**Kick-off: iron-magnesium sputtering target**

Coating labs want thin films with equal numbers of iron and magnesium atoms, put down from one two-inch magnetron gun. They need a target that fits the guns they own. We expect to sell 200 a year, in small lots.

**What it fits**
- Flat, water-cooled copper seat, 51.0 to 51.8 mm across inside its wall.
- Clamp ring over the front, concentric with the seat, bore 44.8 to 47.8 mm. It takes targets 3 to 7 mm thick in total.
- An earthed shield stands 1.5 to 3 mm in front of the target.
- The gun's magnets give about 2,000 gauss at the seat, with poles 20 mm apart. The plasma needs 150 gauss at the target's face.
- On a 0.1 mm layer of vacuum paste (1 W/mK), the gun removes 3,000 W/m²K from the target's rear into water at 25 °C at most.

**What it must do**
- Run at 250 W DC, about 500 V, in argon. The plasma heats a ring of roughly 18 to 34 mm diameter.
- Last at least 8 hours at that power.
- Stay below 130 °C at its hottest point, and stand a 130 °C bake-out.
- Let the chamber pump down to 2e-7 mbar.
- Hold the atomic mix within 1 atomic %, at 99.5 % purity on a metals basis and no more than 0.4 % oxygen by weight.

**Cost**
Aim for a works cost below 350 euros per target, without tooling that only a large order could repay.

**Shop and suppliers**
We are a coating-materials maker with vacuum melting, casting, rolling, cold and hot presses, furnaces, lathes, mills, grinding, spark erosion, solder bonding, a clean room and an analysis lab. Outside firms supply powders, plating, water-jet cutting and forgings.

## Design

**What the gun asks of a piece of metal**

The disc is cathode, heat path and consumable all at once. Nothing moves and it seals nothing. Its loads are the clamp's squeeze, which passes straight through into the seat, and 250 W arriving on the front.

Life comes first because it sets how much metal I need. At 500 V, 250 W is 0.5 A. With about 1.3 atoms freed per ion and a mean atomic weight of 40.1, the loss is 0.5 / 1.6e-19 × 1.3 × 40.1 / 6.02e23 = 0.00027 g/s, or nearly 1 g an hour. A planar target wears in a ring, so I count on using only 20 % of its metal. Eight hours therefore needs about 39 g of alloy on the seat.

**Getting iron and magnesium into one disc**

Equal atoms means 69.7 % iron and 30.3 % magnesium by weight. The obvious route, melting and casting, is closed: magnesium boils at 1,090 °C and iron melts only at 1,538 °C. The two hardly dissolve in each other either, so there is no bar or plate to buy.

A mosaic is the next candidate, an iron plate with magnesium slugs let into it. The magnets rule it out. Flux entering at 2,000 gauss over 10 mm, half the pole spacing, would crowd into a 6.35 mm plate at 2,000 × 10 / 6.35 = 3,150 gauss. Iron carries several times that before it saturates, so the plate would swallow the field and leave little at the face. Iron slugs in a magnesium plate would avoid the continuous path, but the film's mix would then depend on which slugs the groove crosses, and every joint is a gap that can hold gas.

Mixed powder answers both problems. By volume the iron is 69.7 / 7.87 = 8.86 parts against 30.3 / 1.74 = 17.4 of magnesium, about a third of the metal. Magnesium parts the iron grains, so the field can pass. I estimate a relative permeability of 3 to 8 and over 300 gauss at the face, which must be measured on the first disc.

Pressing cold and sintering afterwards would leave open pores, since iron barely sinters below 650 °C, where magnesium melts. Open pores hold solvent and gas, which the base pressure can't tolerate. So I hot press, and ask for at least 97 % of the pore-free density: 0.97 × 3.807 = 3.69 g/cm³.

**One metal or a backing plate**

Many targets are soldered to a copper plate. Within the clamp's 7 mm, a 3 mm plate leaves 4 mm of alloy, about 30 g, which lasts only some 6 hours. A 1.5 mm plate would just leave enough alloy, but any plate adds a part and a bonding step against the 350 euro aim. A single piece of alloy, clamped directly to the seat, avoids both.

For thickness I compare the two common inch sizes. A 3.175 mm disc weighs 24 g and lasts about 5 hours. At 6.35 mm the disc weighs 12.85 cm³ × 3.69 = 47 g and lasts 0.2 × 47 / 0.97 = 9.7 hours. Going on to the clamp's limit would buy a little more life but put the face further from the magnets, so I stay at 6.35 ± 0.1 mm.

**The narrow window for the rim**

The rim centres the disc, and one diameter must suit every seat. The narrowest is 51.0 mm. In the widest, 51.8 mm, the disc can lie against one wall, and the 47.8 mm ring must still catch flat metal on the far side. With a 0.4 mm chamfer, that grip vanishes at a diameter of 50.2 mm. I choose 50.8 ± 0.1 mm.

At the top of the tolerance, 50.9 mm, there is 0.1 mm of play in the tightest seat. The disc runs about 55 K warm on average, and even with magnesium's full expansion it grows 50.9 × 26e-6 × 55 = 0.07 mm, so it doesn't jam. In a 130 °C bake-out the copper seat grows too, and the play shrinks by only 50.9 × (26 − 17)e-6 × 110 = 0.05 mm. At the bottom, 50.7 mm, it can sit 0.55 mm off centre, and the ring still covers 25.35 − 0.4 − 0.55 − 23.9 = 0.5 mm of flat. That is thin, and it is the price of serving all the guns.

Both edges get the 0.4 mm × 45° chamfer. A burr at the front could lift the clamp ring and arc beneath it, and one at the rear would hold the disc off its seat. A 1 mm chamfer would leave the ring no flat at all in that worst case.

**Getting the heat out**

Spread over the 50 mm rear flat, 250 W through 3,000 W/m²K warms the rear by 250 / (0.00196 × 3,000) = 42.5 K. The plasma ring is hotter than the average, but thickness helps, because heat travels sideways before it leaves. At 300 W I estimate about 115 °C at the hottest point, and I rate the disc at that power, 300 / 20.3 = 14.8 W/cm².

This all depends on the paste joint. I hold the rear flat within 0.04 mm so that a 0.1 mm layer fills it everywhere. An extra 0.04 mm of paste adds 0.00004 m²K/W, about an eighth of the whole path. A dry joint could take the disc to 200 °C or more, so paste is a condition of the rating.

**Pressing and turning 200 a year**

The disc starts as bought iron and magnesium powders of 99.95 % purity, weighed, blended and filled under argon without binder or lubricant. That protects the purity and oxygen limits. The blank is a plain cylinder, 53 × 8.5 mm, from a round die with flat punches. At 250 MPa the press needs 250 × π × 26.5² = 550 kN. I start from 500 °C for two hours under argon, a cycle that needs a trial lot.

The blank takes about 69 g of powder for a 47 g disc. Pressing closer to size would save metal, but the skin touches the die wash and has to come off. A plain round die and ordinary lathe work suit small lots, and nothing in the shape needs special tooling.

Turning takes two chuckings. The first does the sputtering face, its chamfer and most of the rim. The second grips the finished rim in soft jaws and does the rear face, the other chamfer and the rest of the rim. Grip must be light, or the disc springs out of flat when released. It is cut dry, because magnesium chips give off hydrogen in water-based coolant. Fine dry chips can catch fire, though, and a tool rubbing on the iron grains may light them. So no blank is turned until the lathe has sharp tools, a lidded steel bin for the chips and a class D extinguisher for metal fires within reach, and its operators know never to use water. Every face is fine turned to Ra 0.8 µm and left bare, since plating or ink on the front would end up in the film. Then it is cleaned in water-free solvent, dried in vacuum and bagged with desiccant, because damp attacks magnesium beside iron quickly.

There is nothing to assemble here. The user spreads paste on the seat, lowers the disc in, holding it back as the magnets pull it down, tightens the ring evenly, refits the shield and pumps down.

**Check against the brief**

- Seats of 51.0 to 51.8 mm: met, with 0.1 mm of play at the tightest.
- Clamp ring: met, with 0.5 mm of flat under it at worst, and 6.45 mm thickness at most against 7 mm.
- Shield 1.5 to 3 mm in front: met; the front is flat and nothing on it stands proud.
- 150 gauss at the face: to be tested; estimate over 300.
- 250 W: rated at 300 W on paste; to be tested.
- 8 hours: to be tested; 9.6 hours calculated for the thinnest disc.
- Below 130 °C in use: to be tested; estimate about 115 °C at 300 W.
- 130 °C bake-out: specified for 150 °C; to be tested.
- 2e-7 mbar: specified for 1e-7 mbar; to be tested.
- Mix within 1 atomic %: the ± 0.5 % weight tolerance is about ± 0.6 atomic %; to be tested on each lot.
- Purity and oxygen: specified at 99.9 % and 0.3 %; to be tested on each lot.
- 350 euros: not costed, so not shown; powder, press time, turning and lot analysis must be priced before release. The single piece, plain die and simple turning serve it.

The pressing cycle is unproven and stays open: a trial lot must reach 3.69 g/cm³ before release, or the cycle's temperature, pressure or time must change. The other weak spots are the dependence on paste, the thin clamp overlap and a metal that must be kept dry.

design.py (build123d, millimetres) builds the pieces and their assembly, and ends with product, the parts list, where each made piece names the folder of its shop programs. Its other words: bodies: what moves as one, the first standing still; order: each copy with the way it comes from, and how far; part_of: the larger machine; yearly: how many are made in a year; spec: the ratings, loads, sizes and flows of such a product; tolerances: datums, sizes and fits that matter, by piece.

FILE: design.py
from build123d import *


TARGET_D = 50.8  # rim: standard target 50.8, for a gun seat of 51.0 to 51.8
TARGET_T = 6.35  # standard quarter-inch thickness, between seat and clamp ring
EDGE_BREAK = 0.4  # 45 degree chamfers, so that no burr arcs or lifts the disc off its seat
SIZE_TOL = 0.1  # plus or minus, on diameter and thickness
ROUGHNESS = 0.8  # Ra, fine turned all over
REAR_FLATNESS = 0.04  # of the cooled face, so that a thin layer of paste fills the whole joint to the seat

# Iron grains fill a third of the volume, parted by magnesium, so that the gun's field passes through
WEIGHT_PERCENT = {"Fe": 69.7, "Mg": 30.3}  # 50 atomic % each
METAL_DENSITY = {"Fe": 7.87, "Mg": 1.74}  # g/cm3
COMPACTION = 0.97  # of pore-free, at least: the pores are shut, and take up no solvent or gas
ALLOY_DENSITY = COMPACTION * 100 / sum(share / METAL_DENSITY[metal] for metal, share in WEIGHT_PERCENT.items())
ALLOY = {"name": "hot-pressed Fe-Mg", "weight_percent": WEIGHT_PERCENT, "weight_percent_tolerance": 0.5,
         "least_purity_percent": 99.9, "most_oxygen_ppm": 3000, "least_density": round(ALLOY_DENSITY, 2)}
MATERIAL = "sintered steel"  # the shop's nearest grade to hot-pressed Fe-Mg; no steel powder goes into the disc


def make_target_disc():
    """The cooled rear face lies at z = 0, the sputtering face at z = TARGET_T."""
    with BuildPart() as disc:
        with BuildSketch():  # plain, flat rear face
            Circle(TARGET_D / 2)
        extrude(amount=TARGET_T)
        chamfer(disc.edges().filter_by(GeomType.CIRCLE), EDGE_BREAK)
    return disc.part


if __name__ == "__main__":
    assembly = Compound(children=[
        Location((0, 0, TARGET_D / 2), (90, 0, 0)) * make_target_disc(),  # Target disc-1
    ])

product = {
    "name": "Iron-magnesium sputtering target, 50.8 x 6.35",
    "yearly": 200,
    "part_of": "magnetron sputter gun",
    "pieces": {"Target disc": {"folder": "target_disc", "material": MATERIAL, "alloy": ALLOY, "finish": "steel"}},  # bare turned Fe-Mg
    "bodies": {"target": ["Target disc-1"]},
    "order": [{"put": ["Target disc-1"]}],
    "tolerances": {"Target disc": {
        "general": "ISO 2768-fH",
        "datums": [[0, 0, 0], [TARGET_D / 2, 0, TARGET_T / 2]],
        "features": [
            {"at": [0, 0, 0], "flatness": REAR_FLATNESS, "place": REAR_FLATNESS / 2, "ra": ROUGHNESS},
            {"at": [TARGET_D / 2, 0, TARGET_T / 2], "size": [-SIZE_TOL, SIZE_TOL], "ra": ROUGHNESS},
            {"at": [0, 0, TARGET_T], "place": SIZE_TOL, "ra": ROUGHNESS},
        ],
    }},
    "spec": {
        "size": [TARGET_D, TARGET_T, TARGET_D],
        "grams": round(make_target_disc().volume / 1000 * ALLOY_DENSITY),
        "mates": [["Target disc-1", "target 50.8"]],
        "vacuum": ["Target disc-1"],
        "mbar": 1e-7,
        "meets": ["Ar plasma"],
        "bake_c": 150,
        "range_c": [15, 150],
        "celsius": [15, 150],
        "watts": 300,  # most DC power from the gun, clamped on thermal paste to its water-cooled seat: 14.8 W/cm2
        "cooling": {"most_water_c": 25, "least_w_per_m2k": 3000},  # from rear face to water: the race track stays under 120 C
    },
}
